Makers of packaging and textile machines need a servo motor with a pinion gear that drives a wheel inside a greased gear case. It starts, stops and reverses all day, so lost motion between motor and wheel spoils the work. A specialist maker sells it through dealers. They also stock the motor bare, and must be able to fit or change the pinion without opening the motor or loading its bearings.

The gear case exists. Its mounting face is 108 mm square, and neighbouring units leave no room for overhang at the sides when the connectors point forwards. It has a 110 mm bore for a j6 pilot and takes four M8 screws on a 130 mm circle, put in from the motor's side. The wheel is left-handed, of normal module 2, with a 20° pressure angle and a 10° helix. Its teeth lie 17 to 32 mm in front of the mounting face, and its centre distance calls for 27 pinion teeth. The bare shaft end is 24 k6 × 50 mm with an M8 centre thread.

A 400 V drive in the cabinet needs the shaft angle within a turn and the winding temperature. The existing power and feedback cables have M23 plugs, and each must be able to leave forwards, sideways or rearwards. No holding brake is needed.

| Target or limit | Value |
|---|---|
| Continuous torque at 2,000 rpm | 10 N m |
| Peak torque; rms over a cycle stays at 10 N m | 53 N m |
| Surroundings | air 0 to 40 °C, gear case up to 65 °C |
| Winding insulation | class F, 155 °C |
| Protection | IP65 |
| Bearing life | 20,000 h |
| Length behind mounting face | 225 mm at most |
| Depth into gear case | 65 mm at most |
| Height with connectors | 165 mm at most |
| Mass | 10 kg at most |
| Yearly volume | 5,000 |

# The design

**What the wheel does to the shaft**

I start at the teeth. Twenty-seven teeth of module 2 at 10° give a pitch diameter of 54.8 mm. The peak torque therefore makes 53 / 0.0274 = 1,930 N along the pitch circle, about 710 N of separating force and 340 N of thrust, which changes sign at every reversal. The two radial parts add up to 2,060 N, acting 24.5 mm in front of the mounting face.

A small motor with a reducer would be the obvious way to 10 N m. With a 3:1 stage the active iron could shrink to a third and save 66 mm, but the stage and its bearings would take much of that back, and its backlash would come in at every reversal. I let the pinion turn with the motor shaft.

**Ten newton metres inside 225 mm**

The active stack is 99 mm long. In front of it are 41 mm for seal, bearing and end turns, and behind it 62.5 mm for end turns, bearing, resolver and cover. That makes 202.5 mm.

The stator has twelve teeth and the rotor eight poles. A one-piece core would have to be wound through slot mouths 4.6 mm wide. I stamp single teeth instead, wind each in the open and then close the ring. Each tooth carries 250 turns of 0.355 mm wire, with four coils in parallel per phase. If the gap field has a fundamental of 0.97 T after skew, the torque constant is 2.12 × 2 × 250 × 0.866 × 0.97 × 0.0269 × 0.099 = 2.37 N m/A. Ten newton metres then need 4.2 A, plus a little for iron loss and friction. At 27 A the iron saturates, and I estimate just over 53 N m with warm magnets.

The magnets are 4 mm arcs glued to the rotor under a 0.3 mm glass bandage, with a running gap of 0.6 mm. Twelve teeth and eight poles cog every 15°, so I split the rotor into three stacks and turn each by 5° from the last.

**Holding the core when aluminium grows**

The stator housing is a 6061-T6 extrusion. Its constant section carries the corner recesses that let the M8 screws in from behind. At those recesses the wall is only 4.3 mm, so I keep the shrink fit on the core to 0.09 mm. Aluminium outgrows steel by 90 × 11.6e-6 × 88 = 0.092 mm when both warm by 88 K, so near 110 °C the fit is gone. A tighter one would stress the thin wall further, most of all in the cold. I therefore bond the core as well, and set two 4 mm pins in a notch along its back. At peak each pin takes 53 / 0.045 / 2 = 590 N, or 47 MPa in shear. They reach only 1.8 mm into the core, and the pressure on its edges is still to be worked out.

**Bearings**

A 6206 in the front flange locates the shaft, and a 6204 slides in the rear housing under a wave spring, because housing and shaft grow differently over the 147 mm between them. Locating at the rear would let the pinion wander along the wheel. The front bearing carries 2,060 × 189 / 147 = 2,650 N at peak, or 2,670 N with the leverage of the thrust. If the whole rms allowance were spent in peaks, they would fill 3.6% of the time. That equals a steady 880 N, and (19,500 / 880)³ million turns last about 90,000 h at 2,000 rpm.

The shaft is 42CrMo4. At the root of its 24 mm end the peak gives about 40 MPa in bending and 20 MPa in torsion, without the notch effect. The corner is drawn sharp: it needs a radius and a fatigue sum.

**A pinion that comes off**

A key would work loose under reversals, and a shrunk pinion would need heat and a puller. I use a hub with two pairs of taper rings, 24 × 28, drawn tight by a cap and five M6 screws. At 11 N m the screws give about 48 kN together. I estimate that this holds 165 N m, three times the peak. The clamping force closes inside the hub and never reaches a bearing. The 16.7° taper is steeper than twice the friction angle, so the rings let go when the screws are loosened.

The hub's head is 54 mm across and the tooth roots 49.8 mm, so no hob could run out if the two were one piece. The pinion is a separate, right-handed ring of 16MnCr5, hobbed, case-hardened, ground in its bore and pressed on with 0.07 mm of grip. Over the wheel's 15 mm, root stress is about 1,930 / (15 × 2) × 2.6 = 170 MPa. The press fit adds about 120 MPa of hoop tension, so I must work out fatigue under reversals.

A 98 mm steel disc behind the pinion throws grease outward before it reaches the shaft seal. It passes the 110 mm bore with 6 mm to spare all round.

**Castings, heat and wires**

The front flange and rear housing are gravity die-cast in A356, as thick sections like theirs tend to trap gas in pressure die-casting. The thin rear cover suits pressure die-casting in A380. The flange is 108 mm square, so its sides cut four flats on the 110 mm pilot. Four sunk M5 heads also break the pilot ring.

On a gear case at 65 °C I expect the winding near 110 °C. On a free-standing painted plate it would come near 140 °C, so I choose insulation for that: PPS end caps and retaining rings, aramid paper in the slots and between the conductor rings, and epoxy potting. An encoder's electronics would suffer at the rear, so I take a two-pole resolver for the angle within a turn, and a PT1000 between two coils for the temperature.

Two bought M23 angled receptacles stand on the rear housing. Three phase leads and an earth lead of 1 mm², six resolver wires and two sensor wires lie in loops round the resolver, so that the elbows can turn and come off.

**Building and servicing it**

The wound ring goes into the heated housing and is potted. The rear bearing is pressed on while the bare shaft end stands on an anvil, then the shaft is pressed into the front bearing. The rotor enters with the flange, and the rear housing, resolver, receptacles and cover follow. The pinion group is put together on the bench with its screws loose, slid on and tightened crosswise. Under the rear cover, held by four screws, are the resolver and all the leads.

**Check against the brief**

- 10 N m at 2,000 rpm in these surroundings: to be tested, with winding temperature. On a bare, bright plate the thermal trip would probably act first.
- 53 N m peak: to be tested. My estimate has almost no margin. If it falls short, the stack must grow.
- Bearing life: met for fatigue, about 90,000 h. Grease life in the heat is to be tested.
- Class F: met by the materials round the winding.
- IP65: to be tested. There are O-rings at every housing joint and under the receptacles, and a lip seal on the shaft. The two pin holes through the stator housing rely on press fit and resin.
- Length behind the face: met, 202.5 mm, or 218 mm with a connector turned rearwards. Depth into the case: met, 59 mm over the screw heads. Height: met, 147 mm.
- Mass: met, 7.4 kg for the motor and about 0.8 kg for the pinion group.
- Yearly volume: the dies and moulds suit 5,000 a year; not costed.
- Mounting face: met, 108 mm with the connectors forwards. But the 110 mm bore reaches 1 mm past each side, and nothing seals these gaps. I must ask the buyer how the case can be closed there.
- Cable directions: met, as each elbow turns 233° while the other points forwards. Turned sideways, a receptacle stands 4 mm past the flange.
- Shaft end and pinion change: met, 24 k6 × 50 mm with M8, and five screws outside the motor free the pinion.
- Lost motion: not shown. The pinion's teeth are thinned by 0.1 mm for backlash, and at peak the 340 N thrust beats the spring's 90 N, so the front bearing's end play adds to it. Before release I must add these up and, if need be, thin the teeth less or choose a bearing with less play.
- Wheel: missed as drawn, since its tips come within 27.4 − 2 = 25.4 mm of the shaft's axis and stop the hub's 54 mm head on the way in. Before release, head and cap must be slimmed to less than 50.8 mm across, and their strength and the grip of the rings worked out again. The wheel has only 1 mm to the disc on one side and to the hub on the other, so the case must hold its position.

The rear housing is the riskiest casting. Its eight shoulders each need a riser, and its bearing hub may freeze after the thin wall that feeds it, so I will have the first castings X-rayed.

design.py (build123d, millimetres) builds the pieces and their assembly, and ends with product, the parts list, where each made piece names the folder of its shop programs. Its other words: bodies: what moves as one, the first standing still; joins: how the copies of a body hold; joints: a tree, each at 0 in the pose drawn; holds_by: the pair that keeps a setting, or hand, or load; flexible: thin and springy; cables: drawn only; order: each copy with the way it comes from, and how far; show: about six seconds of the product at work; stands: false if it is held, hung or bolted down; mounted: what a wall, door or bench holds; in_place: wound, tied or threaded where it sits; yearly: how many are made in a year; spec: the ratings, loads, sizes and flows of such a product; drives: what moves each axis; tools: tool points with their payload. Part 1 of 2:

FILE: design.py
"""Motor pieces are built on the shaft's axis: z runs toward the shaft end from the flange face, y is up.
Receptacle pieces stand on their foot: z is up, the barrel points along x."""

import functools
import math

from build123d import *


# Front flange
FLANGE, FLANGE_T, FLANGE_R, FLANGE_EDGE = 108, 9, 6, 0.6
PILOT_D, PILOT_H = 110, 3.5  # IEC 60072 FF130, j6; the flange's sides cut four flats on it
PILOT_INNER = 102
BOLT_CIRCLE, BOLT_D = 130, 9  # IEC 60072 FF130, for M8
SPOT_D, SPOT_DEEP = 13.5, 0.3  # spot faces under the mounting bolts
AXIS_HEIGHT = FLANGE / 2
RECESS_Z, WEB_Z = -0.5, -5  # both faces of the cast web
BOSS_D = 72  # bearing boss
RIB, FLANGE_RIBS = 3, 8
SEAL_D, SEAL_W, SEAL_LIP_D = 55, 7, 52  # DIN 3760 30 x 55 x 7 and the lip behind it
SEAL_BACK = RECESS_Z - SEAL_W

# Stator housing, rear housing and cover
BODY, PANEL, NOTCH_R, EDGE_R = 104, 65, 8, 2
HOUSING_END, RAMP_END, REAR_END, COVER_END = -157, -163.5, -198.5, -202.5
REAR_PANEL = 72
REAR_TAPER = 1  # draft: the rear end is so much narrower
STATOR_D, FRONT_BORE, REAR_BORE = 90, 94, 93  # seats of the stator and of the spigots
STOP_D, STOP_W, BORE_RAMP = 89, 1.5, 25  # the rib that stops the stator, and the slope from seat to seat
TIE_A, TIE_B = 45, 27.5  # the housing screws lie in the shoulders of the four panels
FRONT_TIES = [(-TIE_A, -TIE_B), (-TIE_B, TIE_A), (TIE_A, TIE_B), (TIE_B, -TIE_A)]
REAR_TIES = [(x, y) for x in (-TIE_A, TIE_A) for y in (-TIE_B, TIE_B)]
COVER_TIES = [(y, x) for x, y in REAR_TIES]
TIE_D, TIE_DRILL, TIE_CLEAR, TIE_LENGTH, TIE_THREAD, TIE_HOLE = 5, 4.2, 5.5, 16, 15, 17  # M5
SINK_D, FRONT_SEAT, REAR_SEAT = 9.5, -5.5, -163  # counterbores of the housing screws
DOWEL_D, DOWEL_L, DOWEL_SEAT, DOWEL_DRILL, DOWEL_CLEAR = 4, 10, 3.98, 3.8, 4.2  # ISO 2338
DOWEL_DEEP, FRONT_DOWEL, REAR_DOWEL = 6, (TIE_B, TIE_A), (TIE_B, -TIE_A)  # one clocks each end shield
SPIGOT_H, COVER_SPIGOT, SPIGOT_WALL, SPIGOT_PLAY = 9, 5, 3, 0.05  # an end shield is piloted over 5 beyond its O-ring
CORD, GROOVE_AT, GROOVE_W, GROOVE_DEEP = 1.5, 2.5, 2, 1.2  # O-rings on the spigots
LEAD_IN, RELIEF = 0.5, 0.25
BULKHEAD_Z, HUB_D, HUB_HOLE = -161, 57, 38
REAR_RIBS, REAR_RIB_END = (210, 300, 345), -169
WINDOW_D = 8
PAD_W, PAD_END, PAD_STOCK = 62, -192, 1.5
WIRE_WAY_DEEP = 16
COVER_EDGE, COVER_SEAM, COVER_WALL = 1, 0.3, 2.5
PRY_ANGLES, PRY_W, PRY_DEEP, PRY_H = (0, 270), 10, 3, 1.2  # notches in the cover's joint face for a screwdriver
SUNK_SCREW, SUNK_HEAD = 10, 6.72  # ISO 10642 M3
SMALL_D, SMALL_SCREW, SMALL_DRILL, SMALL_CLEAR = 3, 8, 2.5, 3.4  # M3
COVER_THREAD, COVER_HOLE = 7, 8  # depths of the thread and of its core hole
CLAMP_THREAD, CLAMP_HOLE = 7.5, 9
FOOT_SCREW, FOOT_THREAD, FOOT_HOLE = 6, 4.6, 5.4  # blind, as they lie outside the feet's O-rings
EARTH_RADIUS, EARTH_Z, EARTH_BOSS, EARTH_HEADING = 38, -171, 9, 312  # on the first rib
EARTH_D, EARTH_SCREW, EARTH_DRILL, EARTH_THREAD, EARTH_HOLE = 4, 8, 3.3, 8, 10  # M4
LUG_W, LUG_T, LUG_HOLE, LUG_TUBE, LUG_BORE, LUG_BARREL, LUG_END = 8, 0.8, 4.3, 3.2, 1.6, 5, 12  # DIN 46234 4-1
WASHER_D, WASHER_T = 9, 0.5  # DIN 137 M4, pressed flat
STOCK, COVER_STOCK = 1, 0.6  # for machining: on the two gravity die castings, and on the pressure die casting
CAST_DRAFT, CAST_R = 1.5, 1.5

# Bearings: bore, outside, width, inner ring's outside, outer ring's inside
FRONT_BEARING, FRONT_BEARING_Z = (30, 62, 16, 40, 52), -9.5  # 6206, locating
REAR_BEARING, REAR_BEARING_Z = (20, 47, 14, 28.6, 39), -157.5  # 6204, sliding
FRONT_BEARING_BACK = FRONT_BEARING_Z - FRONT_BEARING[2]
REAR_BEARING_BACK = REAR_BEARING_Z - REAR_BEARING[2]
BALL_SHARE = 0.15  # a ball's radius, of outside less bore
SHIELD_GAP = 0.25  # the steel shields don't touch the inner ring
BEARING_GRIP, SEAT_GRIP, BEARING_SLIDE = 0.01, 0.03, 0.02  # k5 on the shaft, N7 in the flange, G7 in the rear housing
RETAINER_IN, RETAINER_OUT, RETAINER_T = 53, 80, 3  # the plate that clamps the front bearing's outer ring
RETAINER_CIRCLE, RETAINER_LUG, RETAINER_THREAD, RETAINER_HOLE = 71, 7.5, 8, 9.5  # its four screws
BOSS_END = FRONT_BEARING_BACK + 0.15  # the ring stands proud even at its least width
CREEP_Z, CREEP_GROOVE = REAR_BEARING_Z - 4, 49.6  # an O-ring keeps the sliding ring from creeping round
SHAFT_CLIP_D, SHAFT_CLIP_T, SHAFT_CLIP_SLOT = 28.6, 1.5, 1.6  # DIN 471 30 x 1.5
WAVE_OD, WAVE_ID, WAVE_T, WAVE_HIGH = 46.6, 39.2, 0.6, 2.2  # 3.9 high when free
WAVE_SEAT = REAR_BEARING_BACK - WAVE_HIGH

# Stator: twelve single teeth
TEETH, FIRST_TOOTH = 12, 15
TOOTH_ANGLES = [FIRST_TOOTH + k * 360 / TEETH for k in range(TEETH)]
STACK, STACK_FRONT = 99, -41
STACK_BACK, STACK_MIDDLE = STACK_FRONT - STACK, STACK_FRONT - STACK / 2
LAMINATION = 0.5
LAYERS = round(STACK / LAMINATION)
# The shrink fit is all but gone at 110 C, so it is bonded too; the bond keeps the heat path shut, and two pins key the core.
STATOR_BORE, STATOR_SHRINK = 54.4, 0.09
TOOTH_W, SHOE_W, SHOE_X, YOKE_X = 8.2, 9.6, 28.4, 38.8
TONGUE_AT, TONGUE = 42.6, 1
BACK_NOTCH_W, BACK_NOTCH_X = 4.05, 43  # along the back of each tooth; resin fills it
LOCK_ANGLE, LOCK_TIP, LOCK_Z = TOOTH_ANGLES[9], BACK_NOTCH_X + 0.2, (-55, -125)  # the two pins in one of the notches
PEGS, PEG_HOLE = [(41.4, -3.2), (41.4, 3.2)], 1.6
FILM, LINER_SHOE, LINER_OVER = 0.25, 7.5, 2.5  # slot liner, the reach of its leg on the shoe, and its lap on each end cap
FLAP_GAP, FLAP_END = 0.05, 29.8  # the liner's flap: its distance from the middle of the slot, and the radius where it ends
COIL_WIRE, COIL_IN, COIL_OUT, COIL_GAP = 0.355, SHOE_X + 0.4, YOKE_X - 0.4, 0.45
SADDLE_R, SADDLE_WALL = 1, 1.5
SADDLE_H = LINER_OVER + SADDLE_R
CAP_H, CAP_WALL, CAP_SIDE, CAP_FOOT, CAP_FOOT_X = 9.5, 1.1, 0.15, 1.6, 42.8
BLOCK_X, BLOCK_W, POST_W, TOWER_H, WIRE_SLOT = 41.8, 11.6, 2.8, 7, 1.2  # behind the outer cheek, for peg and coil pins
TOP_PEG, PEG_LENGTH, PEG_PLAY = 1.8, 2.5, 0.2
COIL_PIN_W, COIL_PIN_L, COIL_PIN_SEAT, COIL_PIN_Z = 0.8, 12, 1.05, 3.5  # square; the corners bite into a rear end cap, down to this height
COIL_PIN_AT, COIL_PIN_ANGLE, WRAP_H = 40.5, 6, 1.8  # a coil starts on one pin and ends on the other, with five turns round each
RING_IN, RING_OUT, RING_T, RING_HOLE, RING_FUNNEL = 28, 42.3, 1.5, 1.4, 2  # retaining rings: radii, and the holes for the pins
BAND_IN, BAND_OUT, BAND_T, EYE_D, EYE_HOLE = 31.5, 35, 0.8, 3, 1.3  # conductor rings
INSULATOR_IN, INSULATOR_OUT, INSULATOR_TAB = 30, 36.5, 6.8  # three tabs lie between coil pins
PHASE_LEAD, TERMINAL_ANGLES, TERMINAL_D = 38, (90, 120, 150), 4.6  # U, V, W
SENSOR_ANGLE, SENSOR_D, SENSOR_LENGTH = 60, 2.8, 5
RING_BACK = STACK_BACK - CAP_H - RING_T
LAYER_PITCH = BAND_T + FILM
STAR_Z = RING_BACK - BAND_T
PHASE_Z = [STAR_Z - k * LAYER_PITCH for k in (1, 2, 3)]
POTTING_FRONT, POTTING_STEP, POTTING_BACK, POTTING_NOSE = -29.5, -147.2, -156.3, 42.8
POWER_WIRE, SIGNAL_WIRE = 1.7, 0.9  # 1 and 0.14 mm2, insulated with PTFE
POWER_BEND, SIGNAL_BEND, WIRE_PITCH = 5.5, 4.2, 2.5  # the leads' loops of slack, round the resolver
PHASE_TURN, EARTH_TURN, SENSOR_TURN, RESOLVER_TURN = 160, 275, 35, 5  # the angles where they turn back
LOOP_Z = -177  # middle of the power leads' loops

# Shaft and rotor: eight poles in three stepped rows
SHAFT_END_D, SHAFT_END = 24, 50  # IEC 60072, k6
CENTRE_THREAD, CENTRE_DRILL, CENTRE_DEEP, CENTRE_HOLE = 8, 6.8, 19, 25  # DIN 332 D M8
COLLAR_D, CORE_D, CORE_GRIP, NECK_D = 37, 30, 0.06, 26
CORE_LEAD = (29.9, 5)  # diameter and length; a stack finds its key here before the knurl bites
ROTOR_KEY, RESOLVER_KEY = (3, 16, 1.8, 1.4), (2, 8, 1.2, 1)  # DIN 6885 A: width, length, depth in the shaft and in the hub
KEY_ANGLE, KEY_PLAY, ROTOR_KEY_Z, RESOLVER_KEY_Z = 90, 0.04, -138.5, -182  # all keys lie in one line
TAIL_D, TAIL_THREAD, TAIL_END = 12.7, 12, -199
THREAD_RELIEF, COLLAR_RELIEF = (10.4, 2), (29.4, 0.9)  # diameter and width
POLES, ROWS, SKEW = 8, 3, 5
ROW = STACK / ROWS
ROTOR_D, MAGNET_T, MAGNET_W, BANDAGE_T = 44.5, 4, 15.6, 0.3  # 11.1 N m at 4.7 A and 53 N m at 27 A, with the magnets at 100 C
MAGNET_GLUE, MAGNET_PLAY = 0.05, 0.4  # the glue gap under a magnet, and how much shorter it is than its stack
MAGNET_IN = ROTOR_D / 2 + MAGNET_GLUE
NIB_W, NIB_H = 1.2, 0.8  # ribs between the magnets
LIGHT_D, LIGHT_AT = 4, 18.3  # a lightening hole under each pole
PLATE_D, PLATE_T = 52, 2

# Resolver, size 21
RESOLVER_D, RESOLVER_L, RESOLVER_BORE, RESOLVER_Z = 52, 20, 33, -176.2
RESOLVER_RIM, RESOLVER_NECK, RESOLVER_GROOVE = 3, 49, 3
RESOLVER_ROTOR_D, RESOLVER_ROTOR_L, RESOLVER_ROTOR_Z = 32.2, 18, -174
RESOLVER_OUTLET, RESOLVER_OUTLET_Z = 55, -187
NUT_Z = RESOLVER_ROTOR_Z - RESOLVER_ROTOR_L
HUB_END = RESOLVER_Z - RESOLVER_RIM
CLAMP_ANGLES, CLAMP_AT, CLAMP_D, CLAMP_T, CLAMP_NOSE = (15, 135, 255), 31, 8, 2, 6  # the stator is turned to its zero under them
CLAMP_HEEL, CLAMP_RELIEF = 33.7, 0.3  # each clamp bridges from a land at this radius to the resolver's rim

# Pinion group
DISC_D, DISC_Z, DISC_T, DISC_EDGE = 98, 12, 4, 0.3
MODULE, PINION_TEETH, HELIX, PRESSURE_ANGLE, BACKLASH = 2, 27, 10, 20, 0.1
PINION_Z, PINION_W, PINION_POSE = DISC_Z + DISC_T, 17, 172
PITCH_D = MODULE * PINION_TEETH / math.cos(math.radians(HELIX))
CLAMP_HUB_D, HUB_Z, HUB_L = 54, PINION_Z + PINION_W, 13.5
PINION_BORE, DISC_BORE, SHANK_D, SHANK_GRIP, HUB_PLAY = 33, 32, 31, 0.07, 0.08  # the pinion's grip closes the bore by 0.04
TAPER_D, TAPER_FREE, TAPER_RING_L, TAPER_ANGLE = 28, 6.3, 5.3, 16.7  # locking element 24 x 28
TAPER_L = TAPER_FREE - 0.3  # tightening takes up its play and stretch, 0.41 at most
TAPERS, TAPER_Z = 2, 31.5  # in series; 48 kN from the five screws makes them hold 165 N m
NOSE_END = TAPER_Z + TAPERS * TAPER_L
CAP_GAP, CAP_END, SEAM_EDGE = 0.5, 53, 0.1  # the gap is 1.1 before the rings are drawn tight, and stays open
CAP_Z = HUB_Z + HUB_L + CAP_GAP
CAP_BORE, CAP_FLOOR, NOSE_PLAY = 24.2, 51, 0.2
CAP_SCREWS, CAP_CIRCLE, CAP_POSE = 5, 40, 183
CAP_SCREW_D, CAP_SCREW, CAP_CLEAR, CAP_DRILL = 6, 16, 6.6, 5  # M6

# M23 receptacles
PLUG_Z, PLUG_X = -177.5, 17.5
FOOT, FOOT_R, FOOT_T, FOOT_H, FOOT_HOLES = 25.5, 2.8, 2.2, 9.6, 19.8
COLLAR_OD, COLLAR_H, SCALLOP_R = 24.6, 12.4, 3.1
SWIVEL_D, NECK_OD, WIRE_WAY, FOOT_FLOOR = 21, 18.6, 17, 2.5
SLEEVE_H, SWIVEL_RING_Z, FOOT_RING = 4, 9.5, (20, 1.2)
SOCKET_D, SOCKET_BACK, SPINE_W, SPINE_LIP = 26, -15, 13, 2.5
BARREL_H, HOOD_D, HOOD_END, CREST_H, CREST_W = 25.4, 26.4, 22.6, 41, 8
MITRE_X, JOG_X, JOG_H = 2, -9.5, 7.5  # where the slanting seam crosses the barrel's axis, and its jog
HOOD_BARB = 0.4  # the hood latches behind it
THREAD_D, NOSE_D, BARREL_BORE, BARREL_END = 23, 21.4, 19.8, 40.5  # M23 x 1
THREAD_START, POWER_THREADS, FEEDBACK_THREADS = 28.2, 8, 11
INSERT_BACK, INSERT_FACE, PIN_END = 12, 30, 38.5
POWER_PINS = [(5.6, a) for a in (190, -10, 55, 125)]  # U, V, W, earth: radius and angle
SPARE_PINS = [(5.6, a) for a in (231, 257, 283, 309)]
SIGNAL_PINS = [(6, 10 + 40 * k) for k in range(9)] + [(2.2, 90 + 120 * k) for k in range(3)]
POWER_PIN_D, SIGNAL_PIN_D, PIN_COLLAR = 2, 1, 0.8

UP = (Align.CENTER, Align.CENTER, Align.MIN)
DOWN = (Align.CENTER, Align.CENTER, Align.MAX)


def polar(radius, angle):
    return radius * math.cos(math.radians(angle)), radius * math.sin(math.radians(angle))


def tan(angle):
    return math.tan(math.radians(angle))


def outline(corners, plane=Plane.XY):
    """A sketch through corners; a third number rounds that corner."""
    with BuildSketch(plane) as sketch:
        with BuildLine():
            Polyline(*[corner[:2] for corner in corners], close=True)
        make_face()
        for corner in corners:
            if len(corner) == 3:
                fillet(sketch.vertices().sort_by_distance(corner[:2])[0], corner[2])
    return sketch.sketch


def half_section(corners):
    """Corners as (radius, z), to revolve about z."""
    return outline(corners, Plane.XZ)


def annulus(inner, outer, z=0):
    with BuildSketch(Plane.XY.offset(z)) as sketch:
        Circle(outer)
        Circle(inner, mode=Mode.SUBTRACT)
    return sketch.sketch


def circles(places, diameter, z):
    with BuildSketch(Plane.XY.offset(z)) as sketch:
        with Locations(*places):
            Circle(diameter / 2)
    return sketch.sketch


def tapped_hole(diameter, drill, thread, depth):
    """A blind thread or reamed seat with the drill's point, down from z = 0."""
    with BuildPart() as hole:
        point = depth + drill / 2 / tan(70)
        revolve(half_section([(0, 0), (diameter / 2, 0), (diameter / 2, -thread), (drill / 2, -thread), (drill / 2, -depth), (0, -point)]), Axis.Z)
    return hole.part


def dowel_hole(diameter, depth):
    """A drilled blind hole, down from z = 0."""
    with BuildPart() as hole:
        revolve(half_section([(0, 0), (diameter / 2, 0), (diameter / 2, -depth), (0, -depth - diameter / 2 / tan(70))]), Axis.Z)
    return hole.part


def body_corners(width, panel):
    """The square with a recess along each corner, for the mounting bolts."""
    a, b = width / 2, panel / 2
    quarter = [(a, b, EDGE_R), (b, b, NOTCH_R - (panel - PANEL) / 2), (b, a, EDGE_R)]  # the recess's arc keeps its centre
    return [(x * c - y * s, x * s + y * c, r) for c, s in ((1, 0), (0, 1), (-1, 0), (0, -1)) for x, y, r in quarter]


def body_section(width, panel, z):
    return outline(body_corners(width, panel), Plane.XY.offset(z))


def rim_at(part, z):
    """The outer edges of the largest flat face at that z."""
    return part.faces().filter_by(Plane.XY).filter_by_position(Axis.Z, z - 0.01, z + 0.01).sort_by(SortBy.AREA)[-1].outer_wire().edges()


def spigot_profile(bore, face, way, length):
    """A spigot from its root on the joint face to its tip, with the groove for an O-ring."""
    r, floor = (bore - SPIGOT_PLAY) / 2, bore / 2 - GROOVE_DEEP
    near, far = GROOVE_AT - GROOVE_W / 2, GROOVE_AT + GROOVE_W / 2
    steps = [(r, 0), (r, near), (floor, near), (floor, far), (r, far), (r, length - LEAD_IN), (r - LEAD_IN, length)]
    return [(x, face + way * z) for x, z in steps]


def joint_cut(bore, face, way, length):
    """What the lathe takes from a joint face and its spigot."""
    tip, past = face + way * length, face + way * (length + 2)
    inside = bore / 2 - SPIGOT_WALL - 1
    return half_section([(FLANGE, face), *spigot_profile(bore, face, way, length), (inside, tip), (inside, past), (FLANGE, past)])


# ---------------------------------------------------------------- housings

FLANGE_PARTING = -FLANGE_T - STOCK
BOLTS = [polar(BOLT_CIRCLE / 2, a) for a in (45, 135, 225, 315)]
RETAINER_SCREWS = [polar(RETAINER_CIRCLE / 2, a) for a in (0, 90, 180, 270)]
DOWEL_OUT = DOWEL_L - DOWEL_DEEP


@functools.cache
def flange_casting():
    slope = tan(CAST_DRAFT)
    top, tip, end = PILOT_H + STOCK, -FLANGE_T - SPIGOT_H - STOCK, BOSS_END - STOCK
    pilot, spigot, wall = PILOT_D / 2 + STOCK, FRONT_BORE / 2 + STOCK, FRONT_BORE / 2 - SPIGOT_WALL
    seal, lip, seat = SEAL_D / 2 - STOCK, SEAL_LIP_D / 2 - STOCK, FRONT_BEARING[1] / 2 - STOCK
    with BuildPart() as casting:
        revolve(half_section([
            (FLANGE, FLANGE_PARTING), (FLANGE, STOCK), (pilot + 0.2, STOCK, CAST_R), (pilot, top),
            (PILOT_INNER / 2, top), (PILOT_INNER / 2 - 0.8, RECESS_Z, CAST_R),
            (seal, RECESS_Z), (seal - 0.4, SEAL_BACK + STOCK), (lip, SEAL_BACK + STOCK), (lip - 0.2, FRONT_BEARING_Z - STOCK),
            (seat - 16 * slope, FRONT_BEARING_Z - STOCK, CAST_R), (seat, end),
            (BOSS_D / 2, end), (BOSS_D / 2 + 21 * slope, WEB_Z, CAST_R),
            (wall - 0.5, WEB_Z, CAST_R), (wall, tip), (spigot, tip), (spigot + 0.2, FLANGE_PARTING)]), Axis.Z)
        with BuildSketch(Plane.XY.offset(FLANGE_PARTING)):
            RectangleRounded(FLANGE, FLANGE, FLANGE_R)
        with BuildSketch(Plane.XY.offset(top + 1)):
            RectangleRounded(FLANGE - 0.5, FLANGE - 0.5, FLANGE_R - 0.25)
        sides = loft(ruled=True, mode=Mode.PRIVATE)
        add(sides + Pos(0, 0, FLANGE_PARTING) * Cylinder(spigot + 1, 30, align=DOWN, mode=Mode.PRIVATE), mode=Mode.INTERSECT)
        with BuildSketch(Plane.XY.offset(WEB_Z + 1)):
            with PolarLocations((BOSS_D / 2 + wall) / 2, FLANGE_RIBS):
                Rectangle(wall - BOSS_D / 2 + 3, RIB + 0.5)
        extrude(amount=-8, taper=2 * CAST_DRAFT)
        extrude(circles(RETAINER_SCREWS, RETAINER_LUG + 1, WEB_Z + 1), amount=end - WEB_Z - 1, taper=CAST_DRAFT)
    return casting.part


def make_front_flange():
    seal, lip, seat = SEAL_D / 2, SEAL_LIP_D / 2, (FRONT_BEARING[1] - SEAT_GRIP) / 2
    with BuildPart() as flange:
        add(flange_casting())
        # face and pilot
        revolve(half_section([(FLANGE, 0), (PILOT_D / 2, 0), (PILOT_D / 2, PILOT_H - LEAD_IN), (PILOT_D / 2 - LEAD_IN, PILOT_H),
                              (PILOT_INNER / 2 - 2, PILOT_H), (PILOT_INNER / 2 - 2, 10), (FLANGE, 10)]), Axis.Z, mode=Mode.SUBTRACT)
        revolve(joint_cut(FRONT_BORE, -FLANGE_T, -1, SPIGOT_H), Axis.Z, mode=Mode.SUBTRACT)
        chamfer(rim_at(flange.part, -FLANGE_T), FLANGE_EDGE)
        # seal seat, bearing seat and the end of the boss
        revolve(half_section([
            (0, 1), (seal + LEAD_IN, 1), (seal + LEAD_IN, RECESS_Z), (seal, RECESS_Z - LEAD_IN), (seal, SEAL_BACK), (lip, SEAL_BACK),
            (lip, FRONT_BEARING_Z), (seat, FRONT_BEARING_Z), (seat, BOSS_END + LEAD_IN), (seat + LEAD_IN, BOSS_END),
            (BOSS_D, BOSS_END), (BOSS_D, BOSS_END - 2), (0, BOSS_END - 2)]), Axis.Z, mode=Mode.SUBTRACT)
        with Locations(*[(*at, BOSS_END) for at in RETAINER_SCREWS]):
            add(tapped_hole(SMALL_D, SMALL_DRILL, RETAINER_THREAD, RETAINER_HOLE), rotation=(180, 0, 0), mode=Mode.SUBTRACT)
        extrude(circles(BOLTS, SPOT_D, -FLANGE_T), amount=SPOT_DEEP, mode=Mode.SUBTRACT)
        with Locations(Plane.XY.offset(SPOT_DEEP - FLANGE_T).reverse()):
            with Locations(*BOLTS):
                CounterSinkHole(BOLT_D / 2, BOLT_D / 2 + LEAD_IN, FLANGE_T + 1, 90)
        extrude(circles(FRONT_TIES, SINK_D, FRONT_SEAT), amount=10, mode=Mode.SUBTRACT)
        extrude(circles(FRONT_TIES, TIE_CLEAR, FRONT_SEAT), amount=-5, mode=Mode.SUBTRACT)
        with Locations((*FRONT_DOWEL, -FLANGE_T)):
            add(dowel_hole(DOWEL_CLEAR, DOWEL_OUT + 0.5), rotation=(180, 0, 0), mode=Mode.SUBTRACT)
    return flange.part


def make_bearing_plate():
    with BuildPart() as plate:
        extrude(annulus(RETAINER_IN / 2, RETAINER_OUT / 2), amount=RETAINER_T)
        with Locations(*[(*at, RETAINER_T) for at in RETAINER_SCREWS]):
            CounterSinkHole(SMALL_CLEAR / 2, SUNK_HEAD / 2, RETAINER_T, 90)
    return plate.part


def stop_profile():
    """The rib behind the stator, and the slope from it to the rear seat."""
    stop, rear = STOP_D / 2, REAR_BORE / 2
    return [(stop, STACK_BACK), (stop, STACK_BACK - STOP_W), (rear, STACK_BACK - STOP_W - (rear - stop) / tan(BORE_RAMP))]


def housing_bore_profile():
    front, seat, rear, seat_end = FRONT_BORE / 2, STATOR_D / 2, REAR_BORE / 2, -FLANGE_T - SPIGOT_H - 1
    return [(front + LEAD_IN, -FLANGE_T), (front, -FLANGE_T - 1.5), (front, seat_end), (seat, seat_end - (front - seat) / tan(BORE_RAMP)),
            (seat, STACK_BACK + 2), (seat + RELIEF, STACK_BACK + 1), (seat + RELIEF, STACK_BACK), *stop_profile(),
            (rear, HOUSING_END + 1.5), (rear + LEAD_IN, HOUSING_END)]


LOCKS = [Plane((*polar(LOCK_TIP, LOCK_ANGLE), z), z_dir=(*polar(1, LOCK_ANGLE), 0)) for z in LOCK_Z]


def make_stator_housing():
    with BuildPart() as housing:
        extrude(body_section(BODY, PANEL, HOUSING_END), amount=-FLANGE_T - HOUSING_END, dir=(0, 0, 1))
        revolve(half_section([(0, -FLANGE_T), *housing_bore_profile(), (0, HOUSING_END)]), Axis.Z, mode=Mode.SUBTRACT)
        for z, turn, ties, dowel in ((-FLANGE_T, 0, FRONT_TIES, FRONT_DOWEL), (HOUSING_END, 180, REAR_TIES, REAR_DOWEL)):
            with Locations(*[(*at, z) for at in ties]):
                add(tapped_hole(TIE_D, TIE_DRILL, TIE_THREAD, TIE_HOLE), rotation=(turn, 0, 0), mode=Mode.SUBTRACT)
            with Locations((*dowel, z)):
                add(tapped_hole(DOWEL_SEAT, DOWEL_DRILL, DOWEL_DEEP, DOWEL_DEEP + 1), rotation=(turn, 0, 0), mode=Mode.SUBTRACT)
        with Locations(*LOCKS):
            Cylinder(DOWEL_SEAT / 2, 2 * DOWEL_L, align=UP, mode=Mode.SUBTRACT)
    return housing.part


CLAMPS = [polar(CLAMP_AT, a) for a in CLAMP_ANGLES]
EARTH_AT = polar(EARTH_RADIUS, REAR_RIBS[0])
WINDOWS = [polar(PHASE_LEAD - 0.5, a) for a in (SENSOR_ANGLE, *TERMINAL_ANGLES)]
FOOT_SCREWS = [(x, y) for x in (-FOOT_HOLES / 2, FOOT_HOLES / 2) for y in (-FOOT_HOLES / 2, FOOT_HOLES / 2)]
PADS = [Plane((x, BODY / 2, PLUG_Z), x_dir=(0, 0, 1), z_dir=(0, 1, 0)) for x in (-PLUG_X, PLUG_X)]


@functools.cache
def rear_casting():
    slope = tan(CAST_DRAFT)
    face, tip, end, hub_end = HOUSING_END + STOCK, HOUSING_END + SPIGOT_H + STOCK, REAR_END - STOCK, HUB_END - STOCK
    room, spigot, wall = REAR_BORE / 2 - STOCK, REAR_BORE / 2 + STOCK, REAR_BORE / 2 - SPIGOT_WALL
    seat, pilot, hole = REAR_BEARING[1] / 2 - STOCK, RESOLVER_D / 2 - STOCK, HUB_HOLE / 2
    with BuildPart() as casting:
        loft([body_section(BODY - 0.3, PANEL - 0.6, face), body_section(BODY, REAR_PANEL, RAMP_END),
              body_section(BODY - REAR_TAPER, REAR_PANEL - REAR_TAPER, end)], ruled=True)
        revolve(half_section([(0, face), (spigot + 0.2, face), (spigot, tip), (0, tip)]), Axis.Z)
        # hollow in front, bearing hub, and the room for the resolver
        revolve(half_section([
            (0, tip), (wall + 0.5, tip), (wall, HOUSING_END, CAST_R), (seat, HOUSING_END), (seat - 16 * slope, WAVE_SEAT + STOCK, CAST_R),
            (hole, WAVE_SEAT + STOCK), (hole + 0.2, RESOLVER_Z - STOCK), (pilot - 0.2, RESOLVER_Z - STOCK, CAST_R), (pilot, hub_end),
            (HUB_D / 2, hub_end), (HUB_D / 2 + 19 * slope, BULKHEAD_Z, CAST_R), (room - 38 * slope, BULKHEAD_Z, CAST_R),
            (room, end), (0, end)]), Axis.Z, mode=Mode.SUBTRACT)
        extrude(circles(CLAMPS, CLAMP_D + 1, BULKHEAD_Z + 1), amount=hub_end - BULKHEAD_Z - 1, taper=CAST_DRAFT)
        extrude(circles([EARTH_AT], EARTH_BOSS + 0.5, BULKHEAD_Z + 1), amount=EARTH_Z - STOCK - BULKHEAD_Z - 1, taper=CAST_DRAFT)
        with BuildSketch(Plane.XY.offset(BULKHEAD_Z + 1)):
            with Locations(*[Rot(0, 0, a) * Pos((HUB_D / 2 + room) / 2, 0) for a in REAR_RIBS]):
                Rectangle(room - HUB_D / 2 + 3, RIB + 0.5)
        extrude(amount=REAR_RIB_END - BULKHEAD_Z - 1, taper=2 * CAST_DRAFT)
        extrude(circles(WINDOWS, WINDOW_D, HOUSING_END), amount=BULKHEAD_Z - HOUSING_END - 1, taper=-2 * CAST_DRAFT, mode=Mode.SUBTRACT)
        # pad for the two receptacles
        with BuildSketch(Plane.XY.offset(RAMP_END)):
            with Locations((0, BODY / 2 + PAD_STOCK)):
                Rectangle(PAD_W + 1, 5, align=(Align.CENTER, Align.MAX))
        extrude(amount=PAD_END - RAMP_END, taper=1)
    return casting.part


def hub_face(pilot):
    """From the land under the clamps' heels, across the relief, into the resolver's pilot."""
    relief = HUB_END + CLAMP_RELIEF
    return [(CLAMP_HEEL, HUB_END), (CLAMP_HEEL - CLAMP_RELIEF, relief), (pilot + LEAD_IN, relief), (pilot, relief + LEAD_IN)]


def make_rear_housing():
    seat, pilot, room = (REAR_BEARING[1] + BEARING_SLIDE) / 2, (RESOLVER_D + SPIGOT_PLAY) / 2, REAR_BORE / 2
    with BuildPart() as housing:
        add(rear_casting())
        revolve(joint_cut(REAR_BORE, HOUSING_END, 1, SPIGOT_H), Axis.Z, mode=Mode.SUBTRACT)
        # bearing seat
        revolve(half_section([(0, HOUSING_END), (seat + LEAD_IN, HOUSING_END), (seat, HOUSING_END - LEAD_IN), (seat, WAVE_SEAT), (0, WAVE_SEAT)]),
                Axis.Z, mode=Mode.SUBTRACT)
        extrude(annulus(seat - 1, CREEP_GROOVE / 2, CREEP_Z), amount=GROOVE_W / 2, both=True, mode=Mode.SUBTRACT)
        # resolver pilot, hub face, the cover's seat and the rear face
        revolve(half_section([
            (0, RESOLVER_Z), (pilot, RESOLVER_Z), *hub_face(pilot)[::-1], (CLAMP_AT + CLAMP_D, HUB_END),
            (CLAMP_AT + CLAMP_D, REAR_END + COVER_SPIGOT + 1), (room, REAR_END + COVER_SPIGOT + 1), (room, REAR_END + 1.5), (room + LEAD_IN, REAR_END),
            (FLANGE, REAR_END), (FLANGE, COVER_END), (0, COVER_END)]), Axis.Z, mode=Mode.SUBTRACT)
        chamfer(rim_at(housing.part, REAR_END), COVER_SEAM)
        extrude(circles(REAR_TIES, SINK_D, REAR_END), amount=REAR_SEAT - REAR_END, mode=Mode.SUBTRACT)
        extrude(circles(REAR_TIES, TIE_CLEAR, REAR_SEAT), amount=HOUSING_END - REAR_SEAT, mode=Mode.SUBTRACT)
        with Locations((*REAR_DOWEL, HOUSING_END)):
            add(dowel_hole(DOWEL_CLEAR, DOWEL_OUT + 0.5), mode=Mode.SUBTRACT)
        extrude(circles([EARTH_AT], EARTH_BOSS + 1, EARTH_Z), amount=-2, mode=Mode.SUBTRACT)
        with Locations(*[(*at, REAR_END) for at in COVER_TIES]):
            add(tapped_hole(SMALL_D, SMALL_DRILL, COVER_THREAD, COVER_HOLE), rotation=(180, 0, 0), mode=Mode.SUBTRACT)
        with Locations(*[(*at, HUB_END) for at in CLAMPS]):
            add(tapped_hole(SMALL_D, SMALL_DRILL, CLAMP_THREAD, CLAMP_HOLE), rotation=(180, 0, 0), mode=Mode.SUBTRACT)
        with Locations((*EARTH_AT, EARTH_Z)):
            add(tapped_hole(EARTH_D, EARTH_DRILL, EARTH_THREAD, EARTH_HOLE), rotation=(180, 0, 0), mode=Mode.SUBTRACT)
        # the pad, milled flat, with a wire way and four threads under each foot
        with Locations((0, BODY / 2, PLUG_Z)):
            Box(BODY, 2 * PAD_STOCK, BODY, align=(Align.CENTER, Align.MIN, Align.CENTER), mode=Mode.SUBTRACT)
        with Locations(*PADS):
            Cylinder(WIRE_WAY / 2, WIRE_WAY_DEEP, align=DOWN, mode=Mode.SUBTRACT)
            with Locations(*FOOT_SCREWS):
                add(tapped_hole(SMALL_D, SMALL_DRILL, FOOT_THREAD, FOOT_HOLE), mode=Mode.SUBTRACT)
    return housing.part


COVER_PARTING = REAR_END + COVER_STOCK


def pry_notches():
    with BuildPart() as notches:
        with BuildSketch(Plane.XY.offset(REAR_END - PRY_H)):
            with Locations(*[Rot(0, 0, a) * Pos((BODY - REAR_TAPER) / 2, 0) for a in PRY_ANGLES]):
                RectangleRounded(2 * PRY_DEEP, PRY_W, 1)
        extrude(amount=PRY_H + COVER_STOCK, taper=-5)
    return notches.part


@functools.cache
def cover_casting():
    tip, floor = REAR_END + COVER_SPIGOT + COVER_STOCK, COVER_END + COVER_WALL
    spigot, wall = REAR_BORE / 2 + COVER_STOCK, REAR_BORE / 2 - SPIGOT_WALL
    width, panel = BODY - REAR_TAPER, REAR_PANEL - REAR_TAPER
    with BuildPart() as casting:
        loft([body_section(width, panel, COVER_PARTING), body_section(width - 0.3, panel - 0.3, COVER_END)], ruled=True)
        fillet(casting.faces().sort_by(Axis.Z)[0].edges(), COVER_EDGE)
        revolve(half_section([(0, COVER_PARTING), (spigot + 0.2, COVER_PARTING), (spigot, tip), (0, tip)]), Axis.Z)
        revolve(half_section([(0, tip), (wall, tip), (wall - 0.5, floor, CAST_R), (0, floor)]), Axis.Z, mode=Mode.SUBTRACT)
        add(pry_notches(), mode=Mode.SUBTRACT)
    return casting.part


def make_rear_cover():
    with BuildPart() as cover:
        add(cover_casting())
        revolve(joint_cut(REAR_BORE, REAR_END, 1, COVER_SPIGOT), Axis.Z, mode=Mode.SUBTRACT)
        with Locations(Plane.XY.offset(COVER_END).reverse()):
            with Locations(*COVER_TIES):
                CounterSinkHole(SMALL_CLEAR / 2, SUNK_HEAD / 2, 5, 90)
    return cover.part


# ---------------------------------------------------------------- stator

HALF_PITCH = 180 / TEETH


def tooth_sketch():
    """One tooth along x, with a tongue on one side of its yoke and a groove on the other."""
    outer, bore = (STATOR_D + STATOR_SHRINK) / 2, STATOR_BORE / 2
    tip, root = math.sqrt(bore**2 - (SHOE_W / 2) ** 2), 2 * FILM

    def flank(side):
        joint = [Vector(r, h).rotate(Axis.Z, side * HALF_PITCH) for r, h in
                 ((TONGUE_AT - TONGUE, 0), (TONGUE_AT, TONGUE), (TONGUE_AT + TONGUE, 0), (outer, 0))]
        slot = [(tip, SHOE_W / 2), (SHOE_X, SHOE_W / 2), (SHOE_X, TOOTH_W / 2), (YOKE_X, TOOTH_W / 2), (YOKE_X, YOKE_X * tan(HALF_PITCH))]
        return [Vector(x, side * y) for x, y in slot] + joint

    with BuildSketch() as tooth:
        with BuildLine():
            left, right = flank(1), flank(-1)
            Polyline(*left)
            Polyline(*right)
            ThreePointArc(left[0], (bore, 0), right[0])
            ThreePointArc(left[-1], (outer, 0), right[-1])
        make_face()
        fillet([v for v in tooth.vertices() if math.isclose(abs(v.Y), TOOTH_W / 2)], root)
    return tooth.sketch


def back_notch():
    with BuildSketch() as notch:
        with Locations((BACK_NOTCH_X, 0)):
            RectangleRounded(2 * BACK_NOTCH_W, BACK_NOTCH_W, 0.3, align=(Align.MIN, Align.CENTER))
    return notch.sketch


def make_stator_lamination():
    with BuildPart() as lamination:
        extrude(tooth_sketch(), amount=LAMINATION, dir=(0, 0, 1))
        extrude(back_notch(), amount=LAMINATION, mode=Mode.SUBTRACT)
        with Locations(*PEGS):
            Hole(PEG_HOLE / 2)
    return lamination.part


def flap_corners(off):
    """On a line that lies so far from the middle of the slot: where it meets the liner's leg on the yoke, and the flap's end."""
    x = YOKE_X - off + FLAP_GAP
    end = Vector(FLAP_END, -off).rotate(Axis.Z, HALF_PITCH)
    return [(x, x * tan(HALF_PITCH) - off / math.cos(math.radians(HALF_PITCH))), (end.X, end.Y)]


def make_slot_liner():
    """It lines shoe, tooth and yoke and laps both end caps; after winding, its flap is folded over the coil to part the phases."""
    side = TOOTH_W / 2
    (outer, outer_end), (inner, inner_end) = flap_corners(FLAP_GAP), flap_corners(FLAP_GAP + FILM)
    with BuildPart() as liner:
        extrude(outline([(SHOE_X, LINER_SHOE), (SHOE_X, side, 2 * FILM), (YOKE_X, side, 2 * FILM), (*outer, 2 * FILM), outer_end, inner_end, (*inner, FILM),
                         (YOKE_X - FILM, side + FILM, FILM), (SHOE_X + FILM, side + FILM, FILM), (SHOE_X + FILM, LINER_SHOE)]),
                amount=STACK / 2 + LINER_OVER, both=True)
    return liner.part


COIL_PINS = [polar(COIL_PIN_AT, side * COIL_PIN_ANGLE) for side in (-1, 1)]  # phase, star


def cheek(start, end):
    """As wide as the tooth's share of the ring."""
    return outline([(x, side * (x * tan(HALF_PITCH) - CAP_SIDE)) for x, side in ((start, -1), (end, -1), (end, 1), (start, 1))])


def cap_cheeks():
    """The two cheeks of an end cap, between which the coil lies, and the block behind the outer one."""
    with BuildSketch() as cheeks:
        add([cheek(SHOE_X - CAP_WALL, SHOE_X), cheek(YOKE_X, YOKE_X + CAP_WALL)])
        with Locations((YOKE_X, 0)):
            Rectangle(BLOCK_X - YOKE_X, BLOCK_W, align=(Align.MIN, Align.CENTER))
    return cheeks.sketch


def cap_foot():
    return outline([(YOKE_X + 0.5, -9), (CAP_FOOT_X, -BLOCK_W / 2), (CAP_FOOT_X, BLOCK_W / 2), (YOKE_X + 0.5, 9)])


def saddle_core():
    with BuildPart() as core:
        with BuildSketch():
            with Locations(((SHOE_X + YOKE_X) / 2, 0)):
                RectangleRounded(YOKE_X - SHOE_X - SADDLE_WALL, TOOTH_W - 2 * SADDLE_WALL, 0.5)
        extrude(amount=SADDLE_H - SADDLE_WALL, taper=1)
    return core.part

def make_end_cap():
    half, length, middle = TOOTH_W / 2, YOKE_X - SHOE_X, (SHOE_X + YOKE_X) / 2
    with BuildPart() as cap:
        extrude(cap_cheeks(), amount=CAP_H, taper=0.5)
        extrude(cap_foot(), amount=CAP_FOOT, dir=(0, 0, 1))
        # the saddle is as wide as the tooth, so that the liners lie on its sides; it is cored from below
        extrude(outline([(-half, 0), (half, 0), (half, SADDLE_H, SADDLE_R), (-half, SADDLE_H, SADDLE_R)], Plane.YZ.offset(middle)),
                amount=length / 2 + 0.5, both=True)
        add(saddle_core(), mode=Mode.SUBTRACT)
        # on each side of the post: a slot for the wire, and room to wrap it round a pin
        for floor, width in ((SADDLE_H, WIRE_SLOT), (TOWER_H, (BLOCK_W - POST_W) / 2)):
            with BuildSketch(Plane.XY.offset(floor)):
                with Locations(*[(COIL_PIN_AT, side * (POST_W + width) / 2) for side in (-1, 1)]):
                    Rectangle(2 * (BLOCK_X - YOKE_X), width)
            extrude(amount=CAP_H - floor, taper=-0.5, mode=Mode.SUBTRACT)
        with Locations((COIL_PIN_AT, 0, CAP_H)):
            Cylinder(TOP_PEG / 2, RING_T, align=UP)
        with Locations(*PEGS):
            Cylinder((PEG_HOLE - PEG_PLAY) / 2, PEG_LENGTH, align=DOWN)
        chamfer(cap.edges().group_by(Axis.Z)[0] + cap.edges().group_by(Axis.Z)[-1], 0.3)
        extrude(circles(COIL_PINS, COIL_PIN_SEAT, COIL_PIN_Z), amount=TOWER_H - COIL_PIN_Z, mode=Mode.SUBTRACT)
    return cap.part


def make_coil_pin():
    with BuildPart() as pin:
        Box(COIL_PIN_W, COIL_PIN_W, COIL_PIN_L, align=UP)
        chamfer(pin.edges().filter_by(Axis.Z, reverse=True), 0.25)
    return pin.part


def turn_sketch(x, build):
    """The path of a turn that lies so far out from the insulated tooth."""
    with BuildSketch(Plane.YZ.offset(x)) as turn:
        RectangleRounded(TOOTH_W + 2 * (FILM + build), STACK + 2 * (SADDLE_H + build), SADDLE_R + build)
    return turn.sketch


def winding(start, end):
    """It fills its half of the slot, so it builds up higher toward the yoke."""
    with BuildPart() as body:
        loft([turn_sketch(x, x * tan(HALF_PITCH) - COIL_GAP - TOOTH_W / 2 - FILM) for x in (start, end)], ruled=True)
    return body.part


def make_coil():
    """The wire comes from one pin, down its slot to the first layer, and leaves the last layer for the other pin."""
    (x, y), slot, hole = COIL_PINS[1], (POST_W + WIRE_SLOT) / 2, COIL_PIN_W + 0.04
    first, wrap = -STACK / 2 - SADDLE_H - COIL_WIRE, -STACK / 2 - (TOWER_H + CAP_H) / 2
    start, end = (COIL_OUT - 1, -slot, first), (COIL_OUT - 1, y, wrap)
    with BuildPart() as coil:
        add(winding(COIL_IN, COIL_OUT))
        extrude(turn_sketch(SHOE_X, 0), amount=YOKE_X - SHOE_X, mode=Mode.SUBTRACT)
        with BuildLine() as way:
            FilletPolyline(start, (x, -slot, first), (x, -slot, wrap), (x, -y, wrap), radius=0.5)
        with BuildSketch(Plane(start, z_dir=(1, 0, 0))):
            Circle(COIL_WIRE / 2)
        sweep(path=way.wire())
        with BuildSketch(Plane(end, z_dir=(1, 0, 0))):
            Circle(COIL_WIRE / 2)
        extrude(amount=x - end[0])
        # the turns round each pin are drawn as a sleeve
        with BuildSketch(Plane.XY.offset(wrap)):
            with Locations(*COIL_PINS):
                RectangleRounded(hole + 2 * COIL_WIRE, hole + 2 * COIL_WIRE, COIL_WIRE)
        extrude(amount=WRAP_H / 2, both=True)
        with Locations(*[(*at, wrap) for at in COIL_PINS]):
            Box(hole, hole, WRAP_H, mode=Mode.SUBTRACT)
    return coil.part


def retaining_blank():
    with BuildPart() as blank:
        extrude(annulus(RING_IN, RING_OUT), amount=RING_T)
        with PolarLocations(PHASE_LEAD, TEETH):
            Hole((SENSOR_D + PEG_PLAY) / 2)  # resin flows through these; one holds the sensor
    return blank.part


def make_retaining_ring():
    pins = [polar(COIL_PIN_AT, a + side * COIL_PIN_ANGLE) for a in TOOTH_ANGLES for side in (-1, 1)]
    with BuildPart() as ring:
        add(retaining_blank())
        with PolarLocations(COIL_PIN_AT, TEETH, FIRST_TOOTH):
            Hole((TOP_PEG + PEG_PLAY) / 2)
        with Locations(*[Pos(*at) * Rot(180, 0, 0) for at in pins]):
            CounterSinkHole(RING_HOLE / 2, RING_FUNNEL / 2, RING_T, 40)
    return ring.part


def conductor_sketch(eyes):
    """A flat copper ring with soldering eyes, each as (radius, angle, outside diameter, hole)."""
    middle = (BAND_IN + BAND_OUT) / 2
    with BuildSketch() as conductor:
        Circle(BAND_OUT)
        Circle(BAND_IN, mode=Mode.SUBTRACT)
        for radius, angle, width, hole in eyes:
            with Locations(Rot(0, 0, angle)):
                with Locations(((radius + middle) / 2, 0)):
                    Rectangle(abs(radius - middle), width)
                with Locations((radius, 0)):
                    Circle(width / 2)
                    Circle(hole / 2, mode=Mode.SUBTRACT)
    return conductor.sketch


STAR_EYES = [(COIL_PIN_AT, a + COIL_PIN_ANGLE, EYE_D, EYE_HOLE) for a in TOOTH_ANGLES]
PHASE_EYES = [(COIL_PIN_AT, a - COIL_PIN_ANGLE, EYE_D, EYE_HOLE) for a in TOOTH_ANGLES[::3]] + [(PHASE_LEAD, 0, TERMINAL_D, POWER_WIRE + 0.1)]


def make_star_ring():
    with BuildPart() as ring:
        extrude(conductor_sketch(STAR_EYES), amount=BAND_T)
    return ring.part


def make_phase_ring():
    with BuildPart() as ring:
        extrude(conductor_sketch(PHASE_EYES), amount=BAND_T)
    return ring.part


def insulator_sketch():
    with BuildSketch() as insulator:
        Circle(INSULATOR_OUT)
        with PolarLocations(INSULATOR_OUT, 3, FIRST_TOOTH):
            RectangleRounded(2 * (COIL_PIN_AT + 1 - INSULATOR_OUT), INSULATOR_TAB, 1)
        Circle(INSULATOR_IN, mode=Mode.SUBTRACT)
    return insulator.sketch


def make_insulating_ring():
    with BuildPart() as ring:
        extrude(insulator_sketch(), amount=FILM)
    return ring.part


def make_temperature_sensor():
    with BuildPart() as sensor:
        Cylinder(SENSOR_D / 2, SENSOR_LENGTH, align=UP)
        fillet(sensor.edges().sort_by(Axis.Z)[-1], 1)
    return sensor.part


TEETH_AT = [Rot(0, 0, a) for a in TOOTH_ANGLES]
CAPS_AT = [Pos(0, 0, STACK_FRONT), Pos(0, 0, STACK_BACK) * Rot(180, 0, 0)]
COIL_PINS_AT = [tooth * Pos(*at, STACK_BACK - COIL_PIN_Z - COIL_PIN_L) for tooth in TEETH_AT for at in COIL_PINS]
RINGS_AT = [place * Pos(0, 0, CAP_H) for place in CAPS_AT]
PHASES_AT = [Pos(0, 0, z) * Rot(0, 0, a) for z, a in zip(PHASE_Z, TERMINAL_ANGLES)]
INSULATORS_AT = [Pos(0, 0, z + BAND_T) for z in PHASE_Z]
SENSOR_AT = Pos(*polar(PHASE_LEAD, SENSOR_ANGLE), RING_BACK)


def make_potting():
    """The resin round the end turns, in the slots' mouths and in the teeth's notches; what soaks into the coils is left out."""
    bore, seat = STATOR_BORE / 2, STATOR_D / 2
    with BuildPart() as wound_tooth:
        add(winding(SHOE_X, YOKE_X).moved(Pos(0, 0, STACK_MIDDLE)))
        for place in CAPS_AT:
            extrude(place * cap_cheeks(), amount=CAP_H)
            extrude(place * cap_foot(), amount=CAP_FOOT, dir=Plane(place).z_dir)
    with BuildPart() as potting:
        revolve(half_section([(bore, POTTING_FRONT), (seat, POTTING_FRONT), (seat, STACK_FRONT), (bore, STACK_FRONT)]), Axis.Z)
        revolve(half_section([(bore, STACK_BACK), *stop_profile(), (REAR_BORE / 2, POTTING_STEP), (POTTING_NOSE, POTTING_STEP),
                              (POTTING_NOSE, POTTING_BACK + LEAD_IN), (POTTING_NOSE - LEAD_IN, POTTING_BACK), (bore, POTTING_BACK)]), Axis.Z)
        with BuildSketch(Plane.XY.offset(STACK_BACK)):
            RegularPolygon(SHOE_X, TEETH, major_radius=False)
            Circle(bore, mode=Mode.SUBTRACT)
            with PolarLocations(SHOE_X, TEETH, FIRST_TOOTH):
                Rectangle(SHOE_W / 2, SHOE_W, mode=Mode.SUBTRACT)
            add([place * back_notch() for place in TEETH_AT])
            Circle(seat, mode=Mode.INTERSECT)
        extrude(amount=STACK)
        with BuildSketch(Plane.XY.offset(STACK_MIDDLE)):
            RegularPolygon(YOKE_X, TEETH, major_radius=False)
            RegularPolygon(SHOE_X, TEETH, major_radius=False, mode=Mode.SUBTRACT)
        extrude(amount=STACK / 2 + LINER_OVER, both=True, mode=Mode.SUBTRACT)
        add([place * wound_tooth.part for place in TEETH_AT], mode=Mode.SUBTRACT)
        add([place * retaining_blank() for place in RINGS_AT], mode=Mode.SUBTRACT)
        with Locations(*LOCKS):
            Cylinder(DOWEL_D / 2 + 0.2, DOWEL_L, align=UP, mode=Mode.SUBTRACT)
        # the conductors and their pins
        extrude(annulus(INSULATOR_IN, INSULATOR_OUT, RING_BACK), amount=PHASE_Z[-1] - RING_BACK, mode=Mode.SUBTRACT)
        for place in INSULATORS_AT:
            extrude(place * insulator_sketch(), amount=FILM, mode=Mode.SUBTRACT)
        extrude(Pos(0, 0, STAR_Z) * conductor_sketch([(*eye[:3], 0.2) for eye in STAR_EYES]), amount=BAND_T, mode=Mode.SUBTRACT)
        for place in PHASES_AT:
            extrude(place * conductor_sketch([(*eye[:3], 0.2) for eye in PHASE_EYES]), amount=BAND_T, mode=Mode.SUBTRACT)
        with Locations(*COIL_PINS_AT):
            Box(COIL_PIN_W, COIL_PIN_W, COIL_PIN_L, align=UP, mode=Mode.SUBTRACT)
        # the sensor, and the ways of the leads
        with Locations(SENSOR_AT):
            Cylinder((SENSOR_D + PEG_PLAY) / 2, 2 * SENSOR_LENGTH, mode=Mode.SUBTRACT)
        extrude(circles([polar(PHASE_LEAD, a) for a in TERMINAL_ANGLES], POWER_WIRE + 0.3, RING_BACK), amount=POTTING_BACK - RING_BACK, mode=Mode.SUBTRACT)
    return potting.part


# ---------------------------------------------------------------- rotor

CORE_FRONT, CORE_BACK = STACK_FRONT + PLATE_T, STACK_BACK - PLATE_T - 1
POLE_PITCH = 360 / POLES
# every sheet has a keyway for each row, between two poles; the one that is put on the keys gives its stack the skew
KEYWAYS = [(3 * row + 0.5) * POLE_PITCH - (row - 1) * SKEW for row in range(ROWS)]


def key_seat(sizes, diameter, z):
    """The floor of a key's seat in the shaft."""
    return Plane((*polar(diameter / 2 - sizes[2], KEY_ANGLE), z), x_dir=(0, 0, 1), z_dir=(*polar(1, KEY_ANGLE), 0))


ROTOR_KEYS_AT = [key_seat(ROTOR_KEY, CORE_D, ROTOR_KEY_Z + row * ROW) for row in range(ROWS)]
RESOLVER_KEY_AT = key_seat(RESOLVER_KEY, TAIL_D, RESOLVER_KEY_Z)


def keyways(sizes, bore, angles):
    with BuildSketch() as ways:
        with Locations(*[Rot(0, 0, a) * Pos(bore / 2, 0) for a in angles]):
            RectangleRounded(2 * sizes[3], sizes[0] + KEY_PLAY, 0.2)
    return ways.sketch


def make_key(sizes):
    with BuildPart() as key:
        with BuildSketch():
            SlotOverall(sizes[1], sizes[0])
        extrude(amount=sizes[0])
        chamfer(key.edges().group_by(Axis.Z)[0] + key.edges().group_by(Axis.Z)[-1], 0.2)
    return key.part


def shaft_steps():
    """Each step from the shaft end back, then from the tail forward: diameter, the z where it starts, and its lead-in."""
    return [(SHAFT_END_D, SHAFT_END, 1), (FRONT_BEARING[0] + BEARING_GRIP, 0, 1), (COLLAR_D, FRONT_BEARING_BACK, LEAD_IN)], \
           [(TAIL_THREAD, TAIL_END, 0.8), (TAIL_D, NUT_Z + THREAD_RELIEF[1], (TAIL_D - TAIL_THREAD) / 2), (REAR_BEARING[0] + BEARING_GRIP, RESOLVER_ROTOR_Z, LEAD_IN),
            (NECK_D, REAR_BEARING_Z, LEAD_IN), (CORE_LEAD[0], CORE_BACK - CORE_LEAD[1], 1), (CORE_D + CORE_GRIP, CORE_BACK, 1), (COLLAR_D, CORE_FRONT, LEAD_IN)]


def stepped_profile(steps, way):
    """Rising steps as (radius, z) corners; way is the direction in which they rise."""
    corners = []
    for diameter, z, lead in steps:
        if corners:
            corners.append((corners[-1][0], z))
        if not corners or diameter / 2 - lead > corners[-1][0] + 0.1:
            corners.append((diameter / 2 - lead, z))
        corners.append((diameter / 2, z + way * lead))
    return corners


def make_shaft():
    front, rear = shaft_steps()
    with BuildPart() as shaft:
        revolve(half_section([(0, SHAFT_END), *stepped_profile(front, -1), *stepped_profile(rear, 1)[::-1], (0, TAIL_END)]), Axis.Z)
        extrude(annulus(SHAFT_CLIP_D / 2, COLLAR_D, FRONT_BEARING_Z + SHAFT_CLIP_T), amount=-SHAFT_CLIP_SLOT, mode=Mode.SUBTRACT)
        extrude(annulus(THREAD_RELIEF[0] / 2, COLLAR_D, NUT_Z), amount=THREAD_RELIEF[1], mode=Mode.SUBTRACT)
        extrude(annulus(COLLAR_RELIEF[0] / 2, COLLAR_D, CORE_FRONT), amount=-COLLAR_RELIEF[1], mode=Mode.SUBTRACT)
        with Locations((0, 0, SHAFT_END)):
            add(tapped_hole(CENTRE_THREAD, CENTRE_DRILL, CENTRE_DEEP, CENTRE_HOLE), mode=Mode.SUBTRACT)
            Cone(CENTRE_THREAD / 2, CENTRE_THREAD / 2 + 3 * tan(30), 3, align=DOWN, mode=Mode.SUBTRACT)
        for (width, length, *_), seats in ((ROTOR_KEY, ROTOR_KEYS_AT), (RESOLVER_KEY, [RESOLVER_KEY_AT])):
            with BuildSketch(*seats):
                SlotOverall(length, width)
            extrude(amount=width, mode=Mode.SUBTRACT)
    return shaft.part


def rotor_sketch():
    with BuildSketch() as rotor:
        Circle(ROTOR_D / 2)
        with PolarLocations(ROTOR_D / 2, POLES, POLE_PITCH / 2):
            Rectangle(2 * NIB_H, NIB_W)
        Circle(CORE_D / 2, mode=Mode.SUBTRACT)
        add(keyways(ROTOR_KEY, CORE_D, KEYWAYS), mode=Mode.SUBTRACT)
        with PolarLocations(LIGHT_AT, POLES):
            Circle(LIGHT_D / 2, mode=Mode.SUBTRACT)
    return rotor.sketch


def make_rotor_lamination():
    with BuildPart() as lamination:
        extrude(rotor_sketch(), amount=LAMINATION)
    return lamination.part


def make_magnet():
    with BuildPart() as magnet:
        with BuildSketch():
            Circle(MAGNET_IN + MAGNET_T)
            Circle(MAGNET_IN, mode=Mode.SUBTRACT)
            Rectangle(ROTOR_D, MAGNET_W, align=(Align.MIN, Align.CENTER), mode=Mode.INTERSECT)
        extrude(amount=ROW - MAGNET_PLAY)
        chamfer(magnet.edges().group_by(Axis.Z)[0] + magnet.edges().group_by(Axis.Z)[-1], 0.3)
    return magnet.part


def make_bandage():
    with BuildPart() as bandage:
        extrude(annulus(MAGNET_IN + MAGNET_T, MAGNET_IN + MAGNET_T + BANDAGE_T), amount=STACK)
    return bandage.part


def make_balancing_plate():
    with BuildPart() as plate:
        extrude(annulus(CORE_D / 2, PLATE_D / 2), amount=PLATE_T)
        extrude(keyways(ROTOR_KEY, CORE_D, [KEY_ANGLE]), amount=PLATE_T, mode=Mode.SUBTRACT)
    return plate.part


# ---------------------------------------------------------------- bearings, seals and resolver


def make_inner_ring(sizes):
    bore, outside, width, land, _ = sizes
    with BuildPart() as ring:
        extrude(annulus(bore / 2, land / 2), amount=width)
        chamfer(ring.edges().filter_by(GeomType.CIRCLE).group_by(SortBy.RADIUS)[0], 1)
        with Locations((0, 0, width / 2)):
            Torus((bore + outside) / 4, BALL_SHARE * (outside - bore) + 0.03, mode=Mode.SUBTRACT)
    return ring.part


def make_outer_ring(sizes):
    """With the balls and the two shields, which lie 0.3 below the faces."""
    bore, outside, width, land, rim = sizes
    with BuildPart() as ring:
        extrude(annulus(rim / 2, outside / 2), amount=width)
        chamfer(ring.edges().filter_by(GeomType.CIRCLE).group_by(SortBy.RADIUS)[-1], 1)
        for z in (0.3, width - 1.8):
            extrude(annulus(land / 2 + SHIELD_GAP, rim / 2, z), amount=1.5)
        with Locations((0, 0, width / 2)):
            Torus((bore + outside) / 4, BALL_SHARE * (outside - bore))  # the row of balls as one ring
    return ring.part


def make_shaft_circlip():
    inner, width, lug, hole, wide, gap = SHAFT_CLIP_D / 2, 3.5, 5, 2, 4, 4.2
    across = (gap + wide) / 2
    down = math.sqrt((inner + lug - hole) ** 2 - across**2)
    with BuildPart() as ring:
        with BuildSketch():
            with Locations((0, 0.2 * width)):
                Circle(inner + 0.8 * width)
            with Locations((-across, -0.6 * inner), (across, -0.6 * inner)):
                Rectangle(wide, inner + lug, align=(Align.CENTER, Align.MAX))
            Circle(inner + lug, mode=Mode.INTERSECT)
            Circle(inner, mode=Mode.SUBTRACT)
            Rectangle(gap, inner + 2 * lug, align=(Align.CENTER, Align.MAX), mode=Mode.SUBTRACT)
            with Locations((-across, -down), (across, -down)):
                Circle(hole / 2, mode=Mode.SUBTRACT)
        extrude(amount=SHAFT_CLIP_T)
    return ring.part


def make_wave_spring():
    wave = (WAVE_HIGH - WAVE_T) / 2
    rims = [Edge.make_spline([(*polar(d / 2, a), wave + wave * math.cos(math.radians(3 * a))) for a in range(0, 360, 10)], periodic=True)
            for d in (WAVE_ID, WAVE_OD)]
    with BuildPart() as spring:
        extrude(Face.make_surface_from_curves(*rims), amount=WAVE_T, dir=(0, 0, 1))
    return spring.part


def make_shaft_seal():
    """Its closed back is at z = 0; the sprung lip faces the gear case."""
    r, outer = FRONT_BEARING[0] / 2, SEAL_D / 2
    with BuildPart() as seal:
        revolve(half_section([(outer - 0.6, 0), (outer, 0.7), (outer, SEAL_W - 0.4), (outer - 0.4, SEAL_W), (outer - 2, SEAL_W), (outer - 2.4, 2),
                              (r + 2.1, 2), (r + 1.8, 3), (r + 2.1, 4), (r + 2.9, 4.6), (r + 2.5, 6.2), (r + 1.6, 6.6), (r, 5), (r + 1.3, 2), (r + 1.5, 0)]), Axis.Z)
    return seal.part


def make_o_ring(bore, cord=CORD):
    with BuildPart() as ring:
        Torus((bore + cord) / 2, cord / 2)
    return ring.part
